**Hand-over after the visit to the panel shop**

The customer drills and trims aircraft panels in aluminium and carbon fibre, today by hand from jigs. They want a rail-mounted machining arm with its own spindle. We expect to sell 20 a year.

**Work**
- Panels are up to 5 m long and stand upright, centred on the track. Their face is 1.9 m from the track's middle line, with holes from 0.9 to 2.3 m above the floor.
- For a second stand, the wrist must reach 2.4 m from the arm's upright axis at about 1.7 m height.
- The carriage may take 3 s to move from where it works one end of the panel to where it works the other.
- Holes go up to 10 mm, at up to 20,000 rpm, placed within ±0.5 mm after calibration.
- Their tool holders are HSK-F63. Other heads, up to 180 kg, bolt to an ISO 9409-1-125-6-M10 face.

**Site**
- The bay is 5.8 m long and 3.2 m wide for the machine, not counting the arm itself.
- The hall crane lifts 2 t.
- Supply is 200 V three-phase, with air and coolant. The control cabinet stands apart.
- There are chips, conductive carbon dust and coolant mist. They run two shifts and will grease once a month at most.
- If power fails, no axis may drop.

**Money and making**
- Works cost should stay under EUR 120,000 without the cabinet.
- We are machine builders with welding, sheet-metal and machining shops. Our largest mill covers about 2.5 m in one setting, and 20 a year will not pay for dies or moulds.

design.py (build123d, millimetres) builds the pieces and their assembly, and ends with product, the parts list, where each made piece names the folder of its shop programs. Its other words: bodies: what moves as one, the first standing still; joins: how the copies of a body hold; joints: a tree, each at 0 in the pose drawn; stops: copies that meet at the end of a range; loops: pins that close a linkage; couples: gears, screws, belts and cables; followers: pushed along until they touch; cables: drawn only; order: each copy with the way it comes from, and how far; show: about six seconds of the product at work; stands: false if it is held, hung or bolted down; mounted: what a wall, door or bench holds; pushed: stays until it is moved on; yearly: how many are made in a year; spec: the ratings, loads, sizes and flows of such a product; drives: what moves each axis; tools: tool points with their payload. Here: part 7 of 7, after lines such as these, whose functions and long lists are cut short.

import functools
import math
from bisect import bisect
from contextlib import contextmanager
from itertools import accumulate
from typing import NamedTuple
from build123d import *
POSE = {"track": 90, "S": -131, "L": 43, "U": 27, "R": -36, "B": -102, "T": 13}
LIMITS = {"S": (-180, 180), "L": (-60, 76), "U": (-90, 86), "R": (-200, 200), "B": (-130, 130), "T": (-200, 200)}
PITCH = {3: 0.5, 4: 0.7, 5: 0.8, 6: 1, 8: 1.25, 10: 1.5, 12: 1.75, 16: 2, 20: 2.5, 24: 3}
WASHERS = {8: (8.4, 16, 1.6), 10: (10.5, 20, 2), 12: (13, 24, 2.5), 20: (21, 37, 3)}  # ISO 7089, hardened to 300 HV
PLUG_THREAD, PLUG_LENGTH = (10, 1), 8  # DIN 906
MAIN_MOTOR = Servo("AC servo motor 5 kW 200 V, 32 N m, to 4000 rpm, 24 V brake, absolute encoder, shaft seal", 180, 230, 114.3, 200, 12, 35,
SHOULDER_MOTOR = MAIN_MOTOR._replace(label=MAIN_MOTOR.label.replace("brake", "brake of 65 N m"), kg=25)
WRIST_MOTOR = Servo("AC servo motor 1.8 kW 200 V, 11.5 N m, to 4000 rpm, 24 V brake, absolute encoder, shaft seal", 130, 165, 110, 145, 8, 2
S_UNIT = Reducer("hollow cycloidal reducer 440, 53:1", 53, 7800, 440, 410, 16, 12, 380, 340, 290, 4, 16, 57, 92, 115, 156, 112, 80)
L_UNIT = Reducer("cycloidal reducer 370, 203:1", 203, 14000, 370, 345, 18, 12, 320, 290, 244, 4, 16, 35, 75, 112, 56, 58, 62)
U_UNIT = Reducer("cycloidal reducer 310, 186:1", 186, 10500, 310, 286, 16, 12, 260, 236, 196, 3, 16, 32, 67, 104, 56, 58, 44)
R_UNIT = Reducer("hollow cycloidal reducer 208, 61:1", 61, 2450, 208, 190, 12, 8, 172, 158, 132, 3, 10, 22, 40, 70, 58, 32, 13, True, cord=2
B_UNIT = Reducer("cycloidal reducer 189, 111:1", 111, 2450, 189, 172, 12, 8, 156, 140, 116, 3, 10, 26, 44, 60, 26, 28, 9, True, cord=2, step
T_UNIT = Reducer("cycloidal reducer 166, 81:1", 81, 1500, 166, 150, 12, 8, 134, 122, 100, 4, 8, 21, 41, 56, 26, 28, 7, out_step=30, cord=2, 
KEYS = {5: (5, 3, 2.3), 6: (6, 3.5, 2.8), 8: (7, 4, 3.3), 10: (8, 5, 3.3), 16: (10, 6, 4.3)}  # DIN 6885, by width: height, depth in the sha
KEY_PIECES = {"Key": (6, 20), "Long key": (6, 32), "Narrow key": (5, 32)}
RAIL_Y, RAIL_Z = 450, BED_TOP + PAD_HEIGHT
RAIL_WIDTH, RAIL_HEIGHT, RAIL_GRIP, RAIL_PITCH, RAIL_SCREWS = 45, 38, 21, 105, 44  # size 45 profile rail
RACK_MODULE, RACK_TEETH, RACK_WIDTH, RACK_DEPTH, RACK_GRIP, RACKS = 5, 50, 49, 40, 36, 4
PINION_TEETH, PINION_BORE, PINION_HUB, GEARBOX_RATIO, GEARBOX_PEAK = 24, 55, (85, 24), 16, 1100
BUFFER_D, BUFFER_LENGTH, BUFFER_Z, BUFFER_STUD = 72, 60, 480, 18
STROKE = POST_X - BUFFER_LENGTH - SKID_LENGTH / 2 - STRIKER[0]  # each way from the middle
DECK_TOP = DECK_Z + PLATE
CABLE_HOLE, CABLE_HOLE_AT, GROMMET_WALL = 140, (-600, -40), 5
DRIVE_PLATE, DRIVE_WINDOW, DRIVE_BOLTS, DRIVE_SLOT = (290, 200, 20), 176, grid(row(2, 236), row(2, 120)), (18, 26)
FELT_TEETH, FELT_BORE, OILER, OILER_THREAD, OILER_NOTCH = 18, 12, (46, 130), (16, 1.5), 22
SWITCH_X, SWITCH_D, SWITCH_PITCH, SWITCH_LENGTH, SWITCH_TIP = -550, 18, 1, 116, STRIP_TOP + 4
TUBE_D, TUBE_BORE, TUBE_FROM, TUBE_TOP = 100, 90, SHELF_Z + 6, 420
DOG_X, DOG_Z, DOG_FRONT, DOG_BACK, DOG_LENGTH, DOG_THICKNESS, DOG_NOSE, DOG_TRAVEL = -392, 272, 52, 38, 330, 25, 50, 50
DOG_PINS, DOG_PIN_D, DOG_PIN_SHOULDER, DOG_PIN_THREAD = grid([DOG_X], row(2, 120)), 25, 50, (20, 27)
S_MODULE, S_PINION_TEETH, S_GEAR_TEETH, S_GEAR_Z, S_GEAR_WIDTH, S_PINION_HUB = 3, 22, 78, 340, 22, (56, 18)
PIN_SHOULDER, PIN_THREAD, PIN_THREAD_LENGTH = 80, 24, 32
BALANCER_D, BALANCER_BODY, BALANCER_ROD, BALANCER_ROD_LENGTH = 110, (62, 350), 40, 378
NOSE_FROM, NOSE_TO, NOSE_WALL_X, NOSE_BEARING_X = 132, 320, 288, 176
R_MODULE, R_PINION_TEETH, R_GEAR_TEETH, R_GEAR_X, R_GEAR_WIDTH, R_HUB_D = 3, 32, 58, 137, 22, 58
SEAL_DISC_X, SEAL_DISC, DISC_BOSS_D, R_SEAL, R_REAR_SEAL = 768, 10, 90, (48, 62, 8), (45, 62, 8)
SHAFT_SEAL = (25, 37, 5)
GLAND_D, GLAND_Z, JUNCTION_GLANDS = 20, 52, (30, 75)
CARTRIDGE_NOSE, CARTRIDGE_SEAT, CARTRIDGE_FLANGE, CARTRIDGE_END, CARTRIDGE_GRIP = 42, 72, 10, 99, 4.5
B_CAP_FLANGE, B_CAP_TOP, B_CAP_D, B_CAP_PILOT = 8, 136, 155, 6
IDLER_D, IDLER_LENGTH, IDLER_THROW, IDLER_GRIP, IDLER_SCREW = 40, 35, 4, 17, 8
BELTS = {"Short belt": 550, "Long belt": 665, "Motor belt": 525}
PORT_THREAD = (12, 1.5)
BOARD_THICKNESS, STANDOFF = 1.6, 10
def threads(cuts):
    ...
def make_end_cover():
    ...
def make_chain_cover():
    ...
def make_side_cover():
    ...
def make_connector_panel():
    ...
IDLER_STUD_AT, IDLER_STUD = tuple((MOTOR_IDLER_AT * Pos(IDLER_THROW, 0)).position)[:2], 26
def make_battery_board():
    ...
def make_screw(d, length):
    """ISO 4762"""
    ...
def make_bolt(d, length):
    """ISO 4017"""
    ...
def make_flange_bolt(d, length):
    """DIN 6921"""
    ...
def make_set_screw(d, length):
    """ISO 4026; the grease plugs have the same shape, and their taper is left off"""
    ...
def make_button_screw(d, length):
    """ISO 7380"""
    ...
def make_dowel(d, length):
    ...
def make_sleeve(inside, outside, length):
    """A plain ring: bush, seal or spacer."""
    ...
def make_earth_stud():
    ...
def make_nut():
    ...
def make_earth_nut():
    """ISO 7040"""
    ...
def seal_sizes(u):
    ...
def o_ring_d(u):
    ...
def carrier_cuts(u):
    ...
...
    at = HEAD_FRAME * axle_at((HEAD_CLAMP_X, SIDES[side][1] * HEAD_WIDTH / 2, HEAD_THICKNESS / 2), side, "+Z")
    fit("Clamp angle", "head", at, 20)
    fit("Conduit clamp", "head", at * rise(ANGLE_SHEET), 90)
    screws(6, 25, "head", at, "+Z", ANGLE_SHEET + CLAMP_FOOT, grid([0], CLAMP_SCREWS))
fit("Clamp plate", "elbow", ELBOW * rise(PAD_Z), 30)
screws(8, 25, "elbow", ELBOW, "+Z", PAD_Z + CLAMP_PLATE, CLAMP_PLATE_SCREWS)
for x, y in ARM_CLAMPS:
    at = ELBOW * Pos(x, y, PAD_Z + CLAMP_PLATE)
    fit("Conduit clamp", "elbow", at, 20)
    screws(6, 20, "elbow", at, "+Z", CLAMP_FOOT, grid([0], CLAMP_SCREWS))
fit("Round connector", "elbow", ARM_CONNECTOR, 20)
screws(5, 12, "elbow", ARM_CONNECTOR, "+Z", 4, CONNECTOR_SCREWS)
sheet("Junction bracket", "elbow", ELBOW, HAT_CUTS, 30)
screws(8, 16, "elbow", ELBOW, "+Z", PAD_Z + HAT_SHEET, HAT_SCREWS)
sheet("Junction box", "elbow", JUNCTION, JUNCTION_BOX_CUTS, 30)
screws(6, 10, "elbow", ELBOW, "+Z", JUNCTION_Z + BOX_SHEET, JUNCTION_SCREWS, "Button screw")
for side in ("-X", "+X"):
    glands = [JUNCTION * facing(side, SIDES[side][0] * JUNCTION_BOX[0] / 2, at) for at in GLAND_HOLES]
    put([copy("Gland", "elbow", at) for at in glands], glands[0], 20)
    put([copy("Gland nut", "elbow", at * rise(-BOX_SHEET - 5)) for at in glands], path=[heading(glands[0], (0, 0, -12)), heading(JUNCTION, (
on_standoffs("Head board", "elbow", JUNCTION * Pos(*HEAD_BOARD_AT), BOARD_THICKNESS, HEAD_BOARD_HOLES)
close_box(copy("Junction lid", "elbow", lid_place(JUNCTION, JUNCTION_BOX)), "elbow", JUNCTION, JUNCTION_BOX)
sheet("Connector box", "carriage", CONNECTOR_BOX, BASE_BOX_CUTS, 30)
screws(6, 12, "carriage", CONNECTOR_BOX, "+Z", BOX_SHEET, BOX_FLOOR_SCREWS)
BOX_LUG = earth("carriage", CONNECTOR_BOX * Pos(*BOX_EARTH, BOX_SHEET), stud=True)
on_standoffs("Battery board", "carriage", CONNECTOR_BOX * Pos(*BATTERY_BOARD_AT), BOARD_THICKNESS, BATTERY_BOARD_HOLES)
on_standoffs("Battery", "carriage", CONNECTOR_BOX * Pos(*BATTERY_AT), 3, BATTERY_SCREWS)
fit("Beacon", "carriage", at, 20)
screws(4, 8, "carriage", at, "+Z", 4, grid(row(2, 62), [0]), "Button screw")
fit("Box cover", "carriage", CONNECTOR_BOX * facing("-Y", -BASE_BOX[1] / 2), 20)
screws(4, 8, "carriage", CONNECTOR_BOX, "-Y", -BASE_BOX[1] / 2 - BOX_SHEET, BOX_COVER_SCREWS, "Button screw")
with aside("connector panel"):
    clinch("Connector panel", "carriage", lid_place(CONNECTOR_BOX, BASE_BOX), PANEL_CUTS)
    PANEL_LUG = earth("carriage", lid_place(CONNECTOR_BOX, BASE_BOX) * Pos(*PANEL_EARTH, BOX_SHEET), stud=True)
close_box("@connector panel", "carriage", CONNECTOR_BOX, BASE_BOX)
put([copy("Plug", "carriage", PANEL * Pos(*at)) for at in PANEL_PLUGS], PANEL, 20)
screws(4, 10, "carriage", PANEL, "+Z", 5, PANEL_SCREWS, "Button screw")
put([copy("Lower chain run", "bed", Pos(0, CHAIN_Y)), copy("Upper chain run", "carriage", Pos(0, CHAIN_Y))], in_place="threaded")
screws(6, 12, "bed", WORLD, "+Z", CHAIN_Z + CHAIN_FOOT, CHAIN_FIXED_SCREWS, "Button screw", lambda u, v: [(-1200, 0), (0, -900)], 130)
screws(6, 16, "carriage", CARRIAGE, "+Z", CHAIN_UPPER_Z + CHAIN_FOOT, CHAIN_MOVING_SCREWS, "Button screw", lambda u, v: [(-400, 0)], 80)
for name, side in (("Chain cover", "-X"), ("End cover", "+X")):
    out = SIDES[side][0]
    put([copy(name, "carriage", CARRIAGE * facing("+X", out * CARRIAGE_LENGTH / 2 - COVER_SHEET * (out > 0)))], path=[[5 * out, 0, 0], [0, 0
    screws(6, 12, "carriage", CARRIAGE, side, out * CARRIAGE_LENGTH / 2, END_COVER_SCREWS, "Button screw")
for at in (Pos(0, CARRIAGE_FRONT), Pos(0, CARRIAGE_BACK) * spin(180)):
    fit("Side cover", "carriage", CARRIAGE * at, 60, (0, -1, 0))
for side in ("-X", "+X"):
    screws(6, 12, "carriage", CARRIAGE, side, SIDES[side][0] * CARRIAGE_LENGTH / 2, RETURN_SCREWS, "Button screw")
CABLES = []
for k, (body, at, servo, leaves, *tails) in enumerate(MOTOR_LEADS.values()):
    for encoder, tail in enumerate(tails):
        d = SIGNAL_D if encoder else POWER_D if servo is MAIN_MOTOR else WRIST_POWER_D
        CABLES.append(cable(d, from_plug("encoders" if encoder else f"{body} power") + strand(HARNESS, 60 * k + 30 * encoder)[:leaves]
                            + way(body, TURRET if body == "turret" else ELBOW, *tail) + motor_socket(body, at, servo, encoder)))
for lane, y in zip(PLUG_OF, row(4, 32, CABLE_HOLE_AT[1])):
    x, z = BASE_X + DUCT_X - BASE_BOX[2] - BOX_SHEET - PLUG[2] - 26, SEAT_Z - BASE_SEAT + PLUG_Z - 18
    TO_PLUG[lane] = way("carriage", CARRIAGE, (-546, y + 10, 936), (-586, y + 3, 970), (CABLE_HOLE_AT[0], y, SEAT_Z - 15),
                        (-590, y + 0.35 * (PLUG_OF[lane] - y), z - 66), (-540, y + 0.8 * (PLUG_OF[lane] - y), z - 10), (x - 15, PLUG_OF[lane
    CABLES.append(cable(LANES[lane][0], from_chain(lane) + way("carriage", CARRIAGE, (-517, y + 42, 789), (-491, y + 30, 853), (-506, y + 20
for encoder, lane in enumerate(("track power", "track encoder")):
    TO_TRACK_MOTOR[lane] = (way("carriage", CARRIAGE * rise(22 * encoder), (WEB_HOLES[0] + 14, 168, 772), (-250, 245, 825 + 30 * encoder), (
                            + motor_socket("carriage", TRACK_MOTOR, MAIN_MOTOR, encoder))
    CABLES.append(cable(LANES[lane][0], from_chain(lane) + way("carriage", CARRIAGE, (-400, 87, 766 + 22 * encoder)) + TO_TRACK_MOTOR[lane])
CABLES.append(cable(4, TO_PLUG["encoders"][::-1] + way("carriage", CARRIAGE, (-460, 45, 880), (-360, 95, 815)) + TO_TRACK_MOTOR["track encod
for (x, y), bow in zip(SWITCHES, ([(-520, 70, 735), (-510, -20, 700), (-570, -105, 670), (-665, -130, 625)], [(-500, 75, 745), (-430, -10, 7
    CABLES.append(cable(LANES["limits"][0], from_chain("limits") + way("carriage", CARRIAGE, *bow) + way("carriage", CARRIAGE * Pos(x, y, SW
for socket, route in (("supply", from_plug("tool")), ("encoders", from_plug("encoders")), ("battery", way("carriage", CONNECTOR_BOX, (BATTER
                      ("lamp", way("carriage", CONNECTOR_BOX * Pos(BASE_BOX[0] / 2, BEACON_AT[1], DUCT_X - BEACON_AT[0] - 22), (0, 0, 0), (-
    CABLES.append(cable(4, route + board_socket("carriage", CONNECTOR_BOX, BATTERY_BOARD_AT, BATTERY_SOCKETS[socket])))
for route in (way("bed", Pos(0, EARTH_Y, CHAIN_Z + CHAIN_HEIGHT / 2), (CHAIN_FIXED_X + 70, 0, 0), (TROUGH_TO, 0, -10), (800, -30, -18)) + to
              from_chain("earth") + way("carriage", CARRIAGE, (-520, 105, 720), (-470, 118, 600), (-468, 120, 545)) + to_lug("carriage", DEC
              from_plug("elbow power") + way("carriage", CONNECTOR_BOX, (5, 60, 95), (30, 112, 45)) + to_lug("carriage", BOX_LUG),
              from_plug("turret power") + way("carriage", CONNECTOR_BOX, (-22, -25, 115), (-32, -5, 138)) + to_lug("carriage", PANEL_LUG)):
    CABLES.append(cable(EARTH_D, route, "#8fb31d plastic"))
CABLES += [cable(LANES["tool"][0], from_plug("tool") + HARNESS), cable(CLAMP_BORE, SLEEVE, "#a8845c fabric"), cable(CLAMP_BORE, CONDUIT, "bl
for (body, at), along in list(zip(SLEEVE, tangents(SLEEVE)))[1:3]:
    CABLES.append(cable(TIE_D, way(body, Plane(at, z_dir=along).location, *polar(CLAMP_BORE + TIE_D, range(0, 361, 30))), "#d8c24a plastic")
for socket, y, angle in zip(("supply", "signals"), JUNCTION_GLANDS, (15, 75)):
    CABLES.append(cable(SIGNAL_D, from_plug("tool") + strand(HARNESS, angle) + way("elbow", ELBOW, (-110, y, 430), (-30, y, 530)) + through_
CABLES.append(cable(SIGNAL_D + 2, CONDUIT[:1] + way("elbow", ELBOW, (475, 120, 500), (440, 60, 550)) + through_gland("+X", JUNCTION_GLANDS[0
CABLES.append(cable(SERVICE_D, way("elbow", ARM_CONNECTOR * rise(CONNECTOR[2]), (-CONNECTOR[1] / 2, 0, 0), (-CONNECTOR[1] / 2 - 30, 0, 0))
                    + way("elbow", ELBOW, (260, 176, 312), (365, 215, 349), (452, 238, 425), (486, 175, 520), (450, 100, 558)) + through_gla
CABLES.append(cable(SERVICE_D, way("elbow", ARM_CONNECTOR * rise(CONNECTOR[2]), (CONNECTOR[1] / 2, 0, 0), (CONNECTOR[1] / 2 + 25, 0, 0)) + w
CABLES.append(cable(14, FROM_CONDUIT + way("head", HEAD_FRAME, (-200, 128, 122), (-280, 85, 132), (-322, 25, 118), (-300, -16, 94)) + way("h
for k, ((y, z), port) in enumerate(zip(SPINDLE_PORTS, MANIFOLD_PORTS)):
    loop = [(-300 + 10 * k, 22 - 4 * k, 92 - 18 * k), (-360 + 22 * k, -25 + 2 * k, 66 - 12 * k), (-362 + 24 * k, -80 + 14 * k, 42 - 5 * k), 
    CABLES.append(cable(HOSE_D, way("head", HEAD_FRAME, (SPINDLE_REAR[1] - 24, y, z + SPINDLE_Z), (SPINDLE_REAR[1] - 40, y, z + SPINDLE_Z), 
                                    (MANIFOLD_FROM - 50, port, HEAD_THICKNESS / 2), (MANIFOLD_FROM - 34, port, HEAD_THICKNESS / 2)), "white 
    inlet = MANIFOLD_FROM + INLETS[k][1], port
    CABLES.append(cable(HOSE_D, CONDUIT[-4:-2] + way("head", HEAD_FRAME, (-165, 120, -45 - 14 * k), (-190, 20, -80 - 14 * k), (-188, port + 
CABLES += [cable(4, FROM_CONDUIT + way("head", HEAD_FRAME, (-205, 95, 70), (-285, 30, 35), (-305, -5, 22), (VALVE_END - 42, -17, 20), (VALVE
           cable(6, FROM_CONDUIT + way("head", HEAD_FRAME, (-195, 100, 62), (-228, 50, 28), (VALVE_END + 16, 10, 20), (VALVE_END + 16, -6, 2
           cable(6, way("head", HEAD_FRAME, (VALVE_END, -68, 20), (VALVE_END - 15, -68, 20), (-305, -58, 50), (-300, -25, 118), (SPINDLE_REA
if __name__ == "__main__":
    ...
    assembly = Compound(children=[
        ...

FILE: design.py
        *[at * make_earth_stud() for at in PLACES["Earth stud"]],  # Earth stud
        *[at * make_earth_nut() for at in PLACES["Earth nut"]],  # Earth nut
        *[at * make_battery_board() for at in PLACES["Battery board"]],  # Battery board
        *[at * make_battery() for at in PLACES["Battery"]],  # Battery
        *[at * make_beacon() for at in PLACES["Beacon"]],  # Beacon
        *[at * make_connector_panel() for at in PLACES["Connector panel"]],  # Connector panel
        *[at * make_plug() for at in PLACES["Plug"]],  # Plug
        *[at * make_lower_chain_run() for at in PLACES["Lower chain run"]],  # Lower chain run
        *[at * make_upper_chain_run() for at in PLACES["Upper chain run"]],  # Upper chain run
        *[at * make_chain_cover() for at in PLACES["Chain cover"]],  # Chain cover
        *[at * make_end_cover() for at in PLACES["End cover"]],  # End cover
        *[at * make_side_cover() for at in PLACES["Side cover"]],  # Side cover
        *[at * make_bolt(20, 70) for at in PLACES["Bolt M20x70"]],  # Bolt M20x70

        *[at * make_button_screw(4, 8) for at in PLACES["Button screw M4x8"]],  # Button screw M4x8
        *[at * make_button_screw(4, 10) for at in PLACES["Button screw M4x10"]],  # Button screw M4x10
        *[at * make_button_screw(5, 12) for at in PLACES["Button screw M5x12"]],  # Button screw M5x12
        *[at * make_button_screw(6, 10) for at in PLACES["Button screw M6x10"]],  # Button screw M6x10
        *[at * make_button_screw(6, 12) for at in PLACES["Button screw M6x12"]],  # Button screw M6x12
        *[at * make_button_screw(6, 16) for at in PLACES["Button screw M6x16"]],  # Button screw M6x16
        *[at * make_dowel(8, 20) for at in PLACES["Dowel 8x20"]],  # Dowel 8x20
        *[at * make_dowel(10, 30) for at in PLACES["Dowel 10x30"]],  # Dowel 10x30
        *[at * make_dowel(10, 40) for at in PLACES["Dowel 10x40"]],  # Dowel 10x40
        *[at * make_dowel(16, 50) for at in PLACES["Dowel 16x50"]],  # Dowel 16x50
        *[at * make_flange_bolt(12, 30) for at in PLACES["Flange bolt M12x30"]],  # Flange bolt M12x30
        *[at * make_flange_bolt(16, 40) for at in PLACES["Flange bolt M16x40"]],  # Flange bolt M16x40
        *[at * make_screw(3, 8) for at in PLACES["Screw M3x8"]],  # Screw M3x8
        *[at * make_screw(4, 45) for at in PLACES["Screw M4x45"]],  # Screw M4x45
        *[at * make_screw(5, 12) for at in PLACES["Screw M5x12"]],  # Screw M5x12
        *[at * make_screw(5, 14) for at in PLACES["Screw M5x14"]],  # Screw M5x14
        *[at * make_screw(5, 16) for at in PLACES["Screw M5x16"]],  # Screw M5x16
        *[at * make_screw(5, 25) for at in PLACES["Screw M5x25"]],  # Screw M5x25
        *[at * make_screw(6, 12) for at in PLACES["Screw M6x12"]],  # Screw M6x12
        *[at * make_screw(6, 20) for at in PLACES["Screw M6x20"]],  # Screw M6x20
        *[at * make_screw(6, 25) for at in PLACES["Screw M6x25"]],  # Screw M6x25
        *[at * make_screw(8, 16) for at in PLACES["Screw M8x16"]],  # Screw M8x16
        *[at * make_screw(8, 20) for at in PLACES["Screw M8x20"]],  # Screw M8x20
        *[at * make_screw(8, 25) for at in PLACES["Screw M8x25"]],  # Screw M8x25
        *[at * make_screw(8, 30) for at in PLACES["Screw M8x30"]],  # Screw M8x30
        *[at * make_screw(8, 35) for at in PLACES["Screw M8x35"]],  # Screw M8x35
        *[at * make_screw(8, 45) for at in PLACES["Screw M8x45"]],  # Screw M8x45
        *[at * make_screw(8, 50) for at in PLACES["Screw M8x50"]],  # Screw M8x50
        *[at * make_screw(8, 70) for at in PLACES["Screw M8x70"]],  # Screw M8x70
        *[at * make_screw(8, 80) for at in PLACES["Screw M8x80"]],  # Screw M8x80
        *[at * make_screw(10, 40) for at in PLACES["Screw M10x40"]],  # Screw M10x40
        *[at * make_screw(10, 55) for at in PLACES["Screw M10x55"]],  # Screw M10x55
        *[at * make_screw(10, 60) for at in PLACES["Screw M10x60"]],  # Screw M10x60
        *[at * make_screw(10, 70) for at in PLACES["Screw M10x70"]],  # Screw M10x70
        *[at * make_screw(10, 80) for at in PLACES["Screw M10x80"]],  # Screw M10x80
        *[at * make_screw(12, 35) for at in PLACES["Screw M12x35"]],  # Screw M12x35
        *[at * make_screw(12, 40) for at in PLACES["Screw M12x40"]],  # Screw M12x40
        *[at * make_screw(12, 50) for at in PLACES["Screw M12x50"]],  # Screw M12x50
        *[at * make_screw(12, 55) for at in PLACES["Screw M12x55"]],  # Screw M12x55
        *[at * make_screw(12, 60) for at in PLACES["Screw M12x60"]],  # Screw M12x60
        *[at * make_screw(16, 50) for at in PLACES["Screw M16x50"]],  # Screw M16x50
        *[at * make_screw(16, 60) for at in PLACES["Screw M16x60"]],  # Screw M16x60
        *[at * make_set_screw(5, 5) for at in PLACES["Set screw M5x5"]],  # Set screw M5x5
        *[at * make_set_screw(8, 10) for at in PLACES["Set screw M8x10"]],  # Set screw M8x10
        *[at * make_sleeve(*WASHERS[8]) for at in PLACES["Washer M8"]],  # Washer M8
        *[at * make_sleeve(*WASHERS[10]) for at in PLACES["Washer M10"]],  # Washer M10
        *[at * make_sleeve(*WASHERS[12]) for at in PLACES["Washer M12"]],  # Washer M12
        *[at * make_sleeve(*WASHERS[20]) for at in PLACES["Washer M20"]],  # Washer M20
        *[at * make_nut() for at in PLACES["Nut M8"]],  # Nut M8
    ])

BLUE, DARK_BLUE, SHEET_BLUE, PALE, CREAM, GREY = "#17279e paint", "#121a66 paint", "#1d33d6 paint", "#d2d8d2 paint", "#e8dcc6 paint", "#8c8c8a paint"
STEEL, STRONG, SHEET, IRON, LIGHT, MILLED = "mild steel S235", "structural steel S355", "steel DC01", "ductile iron", "aluminium A356", "aluminium 6061-T6"
MADE = {
    **dict.fromkeys(["Front beam", "Rear beam", "Cross member", "Foot plate", "Foot upright", "Gusset", "Skid", "Striker", "Deck", "Web", "Rib", "Jack block", "Drive plate"], (STEEL, DARK_BLUE)),
    "Buffer post": (STRONG, DARK_BLUE),
    "Stop dog": ("wear steel 450 HB", "zinc steel"),
    **dict.fromkeys(["Outrigger plate", "Outrigger stay", "Top plate", "Bed strip", "Motor guard", "Junction bracket"], (STEEL, BLUE)),
    **dict.fromkeys(["Rail pad", "Rack pad", "Right rack pad"], (STEEL, "steel")),
    **dict.fromkeys(["Chain trough", "Chain bracket", "Sheet support"], (STEEL, "black paint")),
    **dict.fromkeys(["End sheet", "Back sheet"], ("aluminium 5052-H32", SHEET_BLUE)),
    **dict.fromkeys(["Side cover", "End cover", "Chain cover"], (SHEET, PALE)),
    **dict.fromkeys(["Connector box", "Connector panel"], (SHEET, GREY)),
    **dict.fromkeys(["Junction box", "Junction lid"], (SHEET, CREAM)),
    "Base": ("cast iron", BLUE),
    **dict.fromkeys(["Turret", "Lower arm", "Wrist fork", "Wrist housing"], (IRON, BLUE)),
    **dict.fromkeys(["Elbow housing", "Upper arm", "Big cover", "Small cover"], (LIGHT, BLUE)),
    **dict.fromkeys(["Motor plate", "Partition"], (MILLED, BLUE)),
    "Motor spacer": (MILLED, "black paint"),
    **dict.fromkeys(["Clamp plate", "Head plate", "Manifold", "Reducer cap", "Seal disc", "Bearing cover"], (MILLED, "aluminium")),
    **dict.fromkeys(["S pinion", "S gear", "R pinion", "R gear"], ("case-hardening steel 16MnCr5", "steel")),
    **dict.fromkeys(["Short shaft", "Long shaft", "R tube", "B tube", "B tube tail", "B hub", "T shaft"], ("alloy steel 42CrMo4", "steel")),
    **dict.fromkeys(["Cartridge", "Long cartridge", "Neck sleeve", "Tool flange", "Pilot ring"], ("steel C45", "steel")),
    "Cable tube": (STEEL, "steel"),
    **dict.fromkeys(["Battery board", "Head board"], ("FR4", "green")),
    "Hatch": (STEEL, BLUE),
    "Box cover": (SHEET, GREY),
    "Clamp angle": ("aluminium 5052-H32", "aluminium"),
}


def bought(label, finish="steel", material="steel", kg=None, cuts=(), **more):
    return {"bought": label, "finish": finish, "material": material, **({"grams": round(1000 * kg)} if kg else {}), **({"threads": threads(cuts)} if cuts else {}), **more}


def thread(d, pitch, z0, z1, male=True, x=0):
    return {"male": male, "d": d, "pitch": pitch, "from": [x, 0, z0], "to": [x, 0, z1]}


# Screws at the reducers, racks and flange are of class 12.9. All screws go in with thread locker, which also seals those that reach a grease room;
# the flat joints round these rooms have liquid gasket, and the fittings thread sealant. None of these is drawn
STANDARDS = {"Clinch nut": "CLINCH", "Set screw": "ISO4026", "Screw": "ISO4762", "Bolt": "ISO4017", "Button screw": "ISO7380", "Dowel": "ISO2338", "Washer": "ISO7089", "Nut": "ISO4032"}
UNITS = {"S": S_UNIT, "L": L_UNIT, "U": U_UNIT, "R": R_UNIT, "B": B_UNIT, "T": T_UNIT}
GUIDE, GEARBOX_UNIT, BALANCER_UNIT = "roller guide size 45, 4620 long, with three blocks and their grease nipples", "planetary gearbox 16:1, 800 N m, with clamping hub", "gas traction spring balancer 28 kN, 200 stroke, with bearings in its eyes"
CHAIN_UNIT = "harnessed drag chain 240 x 52, radius 212, with end feet, leads and plugs"
RACK_SET = "ground rack and pinion set, module 5, 24 teeth on 200"
FELT_UNIT = "felt lubricating pinion, module 5, 18 teeth, on a hollow axle M16 x 1.5"
SPINDLE_UNIT = "motor spindle 7.5 kW 24000 rpm 200 V, liquid-cooled, HSK-F63, with drawbar switches and thermistor"
BEARING_LABELS = {"6807": "ball bearing 6807-2RS, 35 x 47 x 7", "NU1009": "cylindrical roller bearing NU1009, 45 x 75 x 16"}
BOUGHT = {
    **{name: {"bought": f"{STANDARDS[kind]} {size}"} for name in PLACES for kind, _, size in [name.rpartition(" ")] if kind in STANDARDS},
    # The ball bearings are sealed on both sides
    **{name: bought(BEARING_LABELS.get(size, f"BEARING {size}")) for name in PLACES if name.endswith("er ring") for size in [name.split()[1]]},
    **{f"{size} motor {part}": bought(m.label, finish, material, share * m.kg) for size, m in (("Main", MAIN_MOTOR), ("Shoulder", SHOULDER_MOTOR), ("Wrist", WRIST_MOTOR))
       for part, finish, material, share in (("frame", "black paint", "aluminium", 0.2), ("stator", "copper", "steel", 0.41), ("rotor", "steel", "steel", 0.26),
                                             ("brake", "blackened steel", "steel", 0.12), ("encoder", "red plastic", "plastic", 0.01))},
    **{f"{axis} reducer case": bought(u.label, BLUE if axis in "RT" else "blackened steel", kg=0.27 * u.kg) for axis, u in UNITS.items()},
    **{f"{axis} reducer carrier": bought(u.label, kg=0.71 * u.kg, cuts=carrier_cuts(u) * (not u.through)) for axis, u in UNITS.items()},
    **{f"{axis} reducer input gear": bought(u.label, cuts={"S": CENTRE_GEAR_CUTS, "L": [INPUT_SET], "U": [INPUT_SET], "R": [R_SUN_SET]}.get(axis, ())) for axis, u in UNITS.items()},
    **{f"{axis} lip seal": bought("radial shaft seal {:g} x {:.0f} x {:g}".format(*seal_sizes(u)), "brown rubber", "rubber FKM") for axis, u in UNITS.items()},
    **{f"{axis} O-ring": bought(f"O-ring {o_ring_d(u) - 1.6 * u.cord:.0f} x {u.cord}", "black rubber", "rubber NBR") for axis, u in UNITS.items()},
    "Tube seal": bought("radial shaft seal 100 x 120 x 10", "black rubber", "rubber NBR"),
    **{name: bought("radial shaft seal {} x {} x {}".format(*size), "brown rubber", "rubber FKM") for name, size in (("R tube seal", R_SEAL), ("R rear seal", R_REAR_SEAL), ("Shaft seal", SHAFT_SEAL))},
    "Rail": bought(GUIDE, kg=48),
    "Rail strip": bought("self-adhesive cover strip for a size 45 rail", "stainless steel", "stainless steel 304", flexible=True),
    "Guide block": bought(GUIDE, kg=2.9, cuts=BLOCK_CUTS),
    "Rack": bought(RACK_SET),
    "Track pinion": bought(RACK_SET),
    "Rack oiler": bought("gas-driven grease cartridge 125 ml, M10 x 1", "grey plastic", "plastic", 0.2, threads=[thread(*PLUG_THREAD, 0, -PLUG_LENGTH)]),
    "Oiler axle": bought(FELT_UNIT, threads=[thread(*OILER_THREAD, -DRIVE_PLATE[2], 0), *threads([OILER_PORT])]),
    "Felt pinion": bought(FELT_UNIT, "felt", "felt"),
    "Gearbox case": bought(GEARBOX_UNIT, "black paint", kg=14, cuts=GEARBOX_CUTS),
    "Gearbox output": bought(GEARBOX_UNIT, kg=9),
    "Gearbox input": bought(GEARBOX_UNIT, kg=1.2, cuts=HUB_CUTS),
    "Buffer": bought("polyurethane buffer 72 x 60 with M12 stud", "#d8b24a plastic", "TPU", 0.3, threads=[thread(12, 1.75, 0, -BUFFER_STUD)]),
    "S buffer": bought("solid polyurethane buffer 63 x 40, 90 Shore, with a steel face and M12 stud", "black plastic", "TPU", 0.3, threads=[thread(12, 1.75, 0, -BUFFER_STUD)]),
    "Lower chain run": bought(CHAIN_UNIT, "black plastic", "PA6-GF30", 10),
    "Upper chain run": bought(CHAIN_UNIT, "black plastic", "PA6-GF30", 9),
    "Limit switch": bought("inductive safety switch M18 x 1, 24 V, range 8, two monitored outputs, with lock nut", kg=0.1, threads=[thread(SWITCH_D, SWITCH_PITCH, 0, DECK_TOP - SWITCH_TIP)]),
    **{name: bought(f"parallel key DIN 6885 A {width} x {KEYS[width][0]} x {length}") for name, (width, length) in KEY_PIECES.items()},
    **{name: bought(f"hardened mitre gear, module 2, 25 teeth, {hub}", cuts=[hole]) for name, hub, hole in (
        ("Mitre gear", "bore 20 with keyway", MITRE_SET), ("Long mitre gear", "long hub, bore 15 with keyway", LONG_MITRE_SET), ("Tube mitre gear", "splined bore 25", TUBE_MITRE_SET))},
    **{name: bought(f"pulley 5M GT, 44 teeth, for a 30 belt, bore {hole}", "blackened steel", cuts=[pulley_set(hole)]) for name, hole in (("Pulley", 20), ("Motor pulley", 24), ("Tube pulley", 35))},
    **{name: bought(f"high-torque toothed belt {length}-5MGT-30", "black rubber", "rubber CR") for name, length in BELTS.items()},
    "Idler": bought("belt tension roller 40 x 34 with eccentric hub"),
    "Stud idler": bought("belt tension roller 40 x 34 on an eccentric stud M8", threads=[thread(IDLER_SCREW, PITCH[IDLER_SCREW], -10, -IDLER_STUD, x=IDLER_THROW)]),
    "Coupling": bought("hardened splined coupling, bore 24 with keyway to module 0.5, 27 teeth", cuts=[COUPLING_SET]),
    "Bumper": bought("rubber bumper ring 40 x 60 x 26, 90 Shore", "black rubber", "rubber NBR"),
    "Dog screw": bought("shoulder screw ISO 7379, 25 x 50, M20", "blackened steel", threads=[thread(DOG_PIN_THREAD[0], PITCH[DOG_PIN_THREAD[0]], 0, -DOG_PIN_THREAD[1])]),
    "Balancer cylinder": bought(BALANCER_UNIT, BLUE, kg=16),
    "Balancer rod": bought(BALANCER_UNIT, "chrome", kg=4.5),
    "Shoulder screw": bought("shoulder screw ISO 7379, 32 x 80, M24", "blackened steel", threads=[thread(PIN_THREAD, PITCH[PIN_THREAD], 0, -PIN_THREAD_LENGTH)]),
    **{f"Flange bolt M{d}x{length}": bought(f"serrated flange bolt DIN 6921 M{d} x {length}", "zinc steel", threads=[thread(d, PITCH[d], 0, -length)]) for d, length in ((12, 30), (16, 40))},
    "Spindle body": bought(SPINDLE_UNIT, "#77726c paint", "aluminium", 7.5, SPINDLE_CUTS),
    "Spindle cartridge": bought(SPINDLE_UNIT, kg=17),
    "Spindle shaft": bought(SPINDLE_UNIT, kg=6.5),
    "Chuck": bought("collet chuck HSK-F63 ER32", "blackened steel"),
    "Cutter": bought("carbide drill 10 mm"),
    "Hose fitting": bought("hose fitting M12 x 1.5 to 12 mm", "brass", "brass", threads=[thread(*PORT_THREAD, 0, -9)]),
    "Release valve": bought("solenoid valve 3/2, 24 V 2 W, with 6 mm push-in ports", "black plastic", "aluminium", 0.2),
    "Conduit clamp": bought("split clamp with a swivel insert for a 50 mm conduit", "black plastic", "PA6"),
    "Gland": bought("cable gland M20", "black plastic", "PA6", threads=[thread(GLAND_D, 1.5, 0, -10)]),
    "Gland nut": bought("lock nut M20 x 1.5", "black plastic", "PA6", threads=[thread(GLAND_D, 1.5, 0, 5, False)]),
    "Standoff": {"bought": f"STANDOFF M3x{STANDOFF}"},
    "Earth stud": {"bought": "STUD M6x12"},
    "Earth nut": {"bought": "ISO7040 M6"},
    "Earth lug": bought("ring terminal M6 for 10 mm2", "tin", "copper"),
    "Plug": bought("modular heavy-duty connector size 24B with hood, for 70 A and signal contacts and fluid couplings", "#d9c49a paint", "aluminium", 0.55),
    "Round connector": bought("circular connector pair, 19 poles, with mounting foot", "nickel", "aluminium"),
    "Harness clip": bought("cushioned P-clip 64", "zinc steel"),
    "Clip spacer": bought("spacer sleeve 9 x 24 x 50", "zinc steel"),
    **{name: bought(f"grommet {hole} x 25", "black rubber", "rubber EPDM") for name, hole in (("Grommet", CABLE_HOLE), ("Tube guard", TUBE_BORE))},
    "Window liner": bought("oval grommet 150 x 78", "black rubber", "rubber EPDM"),
    "Grease plug": bought("taper screw plug DIN 906 M10 x 1", "zinc steel", threads=[thread(*PLUG_THREAD, 0, -PLUG_LENGTH)]),
    "Beacon": bought("signal lamp 24 V 2 W", GREY, "PC", 0.25),
    "Battery": bought("lithium battery pack 3.6 V 5.4 Ah", "black plastic", "plastic", 0.06),
}


def hinge(name, on, moves, at, way=FORWARD):
    limits = {"range": [v - POSE[name] for v in LIMITS[name]]} if name in LIMITS else {}
    return {"name": name, "type": "hinge", "on": on, "moves": moves, "at": xyz(at), "axis": heading(at, way), **limits}


def rotor(name, on, at):
    return hinge(name, on, name, at)


def geared(follows, drive, ratio, between, **more):
    return {"follows": follows, "drive": drive, "ratio": ratio, "between": between, **more}


def belted(follows, drive, between, belt_name):
    return {"follows": follows, "drive": drive, "between": between, "belt": belt_name}


def servo_drive(joint, ratio, efficiency, speed, **more):
    """Its peak is 2.5 times the motor's rated torque, or what the gearing bears if that is less."""
    rated = (11.5 if MOTORS[joint][0].startswith("Wrist") else 32) * ratio * efficiency
    most = UNITS[joint].peak if joint in UNITS else GEARBOX_PEAK * 1000 / PINION_RADIUS
    return {"joint": joint, "by": MOTORS[joint], "rated": round(rated, -1), "peak": round(min(2.5 * rated, most), -1), "speed": speed, "brake": True, **more}


PINION_RADIUS = RACK_MODULE * PINION_TEETH / 2
TRAVEL = [-STROKE - POSE["track"], STROKE - POSE["track"]]
product = {
    "name": "Track-mounted machining robot",
    "yearly": 20,
    "pieces": {**{name: {"folder": name.lower().replace(" ", "_"), "material": material, "finish": finish} for name, (material, finish) in MADE.items()}, **BOUGHT},
    "bodies": BODIES,
    "joins": JOINS,

    "joints": [
        {"name": "track", "type": "slide", "on": "bed", "moves": "carriage", "at": xyz(CARRIAGE, 0, -RAIL_Y, RAIL_Z + RAIL_HEIGHT / 2), "axis": [1, 0, 0], "range": TRAVEL},
        # The arm's ranges are the controller's. The dog backs that of S, the bumpers those of L and U, and the fork's cheek that of B, each within 3 degrees
        hinge("S", "carriage", "turret", S_CASE * rise(S_UNIT.flange_from)),
        hinge("L", "turret", "lower arm", L_CASE * rise(L_UNIT.flange_from)),
        hinge("U", "lower arm", "elbow", U_CASE * rise(U_UNIT.flange_from)),
        hinge("R", "elbow", "fork", R_CASE * rise(R_UNIT.flange_from), BACKWARD),
        hinge("B", "fork", "wrist", B_INPUT),
        hinge("T", "wrist", "head", T_CASE * rise(T_UNIT.flange_from), BACKWARD),
        {"name": "S dog", "type": "slide", "on": "carriage", "moves": "S dog", "at": xyz(DOG_PLACE), "axis": [0, 1, 0], "range": [-DOG_TRAVEL, DOG_TRAVEL]},
        rotor("spindle", "head", SPINDLE),
        rotor("pinion", "carriage", GEARBOX),
        rotor("felt pinion", "carriage", OILER_PLACE * rise(FELT_Z + RACK_WIDTH / 2)),
        rotor("track rotor", "carriage", TRACK_MOTOR),
        rotor("S gear", "turret", S_WHEEL),
        rotor("S rotor", "turret", S_MOTOR),
        rotor("L rotor", "turret", L_MOTOR),
        rotor("U rotor", "elbow", U_MOTOR),
        rotor("R tube", "elbow", R_LINE * rise(NOSE_BEARING_X)),
        rotor("R rotor", "elbow", R_MOTOR),
        rotor("B input", "fork", B_INPUT * rise(B_CAP_TOP)),
        rotor("B cross shaft", "fork", B_SIDE * rise(CARTRIDGE_SEAT)),
        rotor("B tube", "fork", B_NECK * rise(CARTRIDGE_SEAT)),
        rotor("B rotor", "elbow", B_MOTOR),
        rotor("T input", "wrist", T_INPUT * rise(CARTRIDGE_SEAT)),
        rotor("T middle shaft", "wrist", T_MIDDLE * rise(CARTRIDGE_SEAT)),
        rotor("T cross shaft", "fork", T_SIDE * rise(CARTRIDGE_SEAT)),
        rotor("T shaft", "fork", T_NECK),
        rotor("balancer", "turret", PIVOT),
        {"name": "balancer rod", "type": "slide", "on": "balancer", "moves": "balancer rod", "at": xyz(STRUT, BALANCER_BODY[1], 0, 0), "axis": heading(STRUT, SIDEWAYS)},
    ],
    "loops": [{"between": ["balancer rod", "lower arm"], "at": xyz(PIN), "axis": heading(PIN)}],
    "stops": [*[{"joint": "track", "at": end, "between": [f"Striker-{k}", f"Buffer-{k}"]} for end, k in zip(TRAVEL, (1, 3))],
              *[{"joint": "S dog", "at": way * DOG_TRAVEL, "between": ["Stop dog-1", f"S buffer-{k}"]} for way, k in ((1, 1), (-1, 2))]],
    "followers": [{"joint": "S dog", "between": ["Stop dog-1", "Turret-1"], "pushed": True}],
    "couples": [
        geared("pinion", "track", math.degrees(1 / PINION_RADIUS), ["Track pinion-1", "Rack-3"], unit=True),
        geared("track rotor", "pinion", GEARBOX_RATIO, ["Gearbox input-1", "Gearbox output-1"], unit=True),
        geared("felt pinion", "pinion", -PINION_TEETH / FELT_TEETH, ["Felt pinion-1", "Track pinion-1"]),
        *[geared(shaft_name, axis, way * UNITS[axis].ratio, [f"{axis} reducer input gear-1", f"{axis} reducer carrier-1"], unit=True)
          for shaft_name, axis, way in (("S gear", "S", -1), ("L rotor", "L", 1), ("U rotor", "U", -1), ("R tube", "R", 1), ("B input", "B", 1), ("T input", "T", 1))],
        geared("S rotor", "S gear", -S_GEAR_TEETH / S_PINION_TEETH, ["S pinion-1", "S gear-1"]),
        geared("R rotor", "R tube", R_GEAR_TEETH / R_PINION_TEETH, ["R pinion-1", "R gear-1"]),
        # Turning R also turns the B and T trains, and turning B the T train, which the controller makes up for; each couple here follows one joint only
        belted("B cross shaft", "B input", b_pulleys, b_belt),
        geared("B tube", "B cross shaft", -1, [b_neck_gear, b_cross_gear]),
        belted("B rotor", "B tube", ["Motor pulley-1", tube_pulley], elbow_belt),
        geared("T middle shaft", "T input", -1, [t_middle_gear, t_input_gear]),
        belted("T cross shaft", "T middle shaft", t_pulleys, t_belt),
        geared("T shaft", "T cross shaft", -1, [t_neck_gear, t_cross_gear]),
    ],
    "drives": [
        servo_drive("track", GEARBOX_RATIO * 1000 / PINION_RADIUS, 0.92, 1500),
        servo_drive("S", S_UNIT.ratio * S_GEAR_TEETH / S_PINION_TEETH, 0.8, 28),  # the controller's limit, for the sake of its buffers
        # Stretched out with its full load, L has to hold 10,550 N m; the balancer takes 5,100 of them.
        # The balancer's offset and the starts of S tilt L's main bearings with up to 11,900 N m, and the unit is ordered for 12,500
        servo_drive("L", L_UNIT.ratio, 0.85, 115),
        servo_drive("U", U_UNIT.ratio, 0.83, 125),
        servo_drive("R", R_UNIT.ratio * R_GEAR_TEETH / R_PINION_TEETH, 0.8, 182),
        servo_drive("B", B_UNIT.ratio, 0.785, 175, **{"with": "R"}),
        servo_drive("T", T_UNIT.ratio, 0.7, 265, **{"with": "R"}),  # with B too
        {"joint": "spindle", "by": ["Spindle cartridge-1", "Spindle shaft-1"], "rated": 6, "peak": 7.2, "speed": 24000 * 6},
    ],
    # The flange is rated for 180 kg, and the head that is drawn takes 51 of them
    "tools": [{"on": "Tool flange-1", "at": xyz(HEAD_FRAME), "payload_kg": 180}],
    # The controller, its amplifiers, the spindle's inverter, the main and leakage breakers, each rail's fuse and the stop circuit stand in a cabinet of their own,
    # and the chiller beside it; leads, hoses and earth end in plugs at the chain's fixed end. The robot works behind a fence whose gates are in the stop circuit.
    # 200 V three-phase, 40 A: one amplifier a motor. Track, S, L and U draw 28 A rated on 4 x 10 mm2, which bears 35 A in the bundle, and R, B and T 11 A on 4 x 2.5 mm2, which bears 15.
    # S and L go through the "turret power" lane and plug, U, R, B and T through "elbow power", and the track's motor has a lane of its own.
    # 200 V, 30 A from the inverter: the spindle, through the "tool" lane and plug, the sleeve and the conduit, beside its two coolant hoses and its air hose.
    # 24 V, 7 A from the brake unit: a pair in each motor's power lead releases its brake. The contactor's auxiliary contact passes this rail to the lamp, through the battery board.
    # The stop button and the gates brake the axes and the spindle, then drop the amplifiers' contactor, the brake rail and the inverter's safe torque off, on two channels.
    # The gates stay locked, and the release valve without supply, until the inverter's standstill relay closes.
    # 5 V, 2 A from the servo board: each encoder, on its own lead: the arm's through the "encoders" lane and plug, the track's in a lane of its own.
    # The battery board keeps all seven counts at 5 V, or from the 3.6 V pack through a fuse, a resistor and a diode; a pair from the "encoders" plug takes this to the track's encoder.
    # 24 V, 2 A from the I/O board: the two switches on the "limits" lane, which slow the track and trip the stop circuit; the battery board; the drawbar switches and thermistor through the head board.
    # Where leads and hoses run together they are drawn as one cable
    "cables": CABLES,
    "order": STEPS[0],
    "show": [
        {"move": {"track": 150, "S": 41, "L": -17.4, "U": 6.7, "R": 36, "B": 42.7, "T": -103, "spindle": 360}, "seconds": 2.8},
        {"move": {"L": -12.7, "U": 7.1, "B": 37.6, "spindle": 1080}, "seconds": 0.5, "steady": True},
        {"move": {"L": -17.4, "U": 6.7, "B": 42.7, "spindle": 1440}, "seconds": 0.3},
        {"move": {"track": 1150, "S": 24.2, "L": -16.6, "U": 5.3, "R": 16.5, "B": 41.8, "T": -93, "spindle": 2880}, "seconds": 1.5},
        {"move": {"L": -11.9, "U": 5.7, "R": 17.4, "B": 37, "T": -94.9, "spindle": 3600}, "seconds": 0.5, "steady": True},
        {"move": {"L": -16.6, "U": 5.3, "R": 16.5, "B": 41.8, "T": -93, "spindle": 3960}, "seconds": 0.3},
        {"move": {"track": 0, "S": 0, "L": 0, "U": 0, "R": 0, "B": 0, "T": 0, "spindle": 4320}, "seconds": 1.8},
    ],
    # The soles are shimmed level and held by two M24 floor anchors each, which belong to the floor
    "stands": False,
    "mounted": soles,
    "spec": {"grams": 3_700_000, "volts": 200, "mates": [["Tool flange-1", "PCD 125"]]},
}
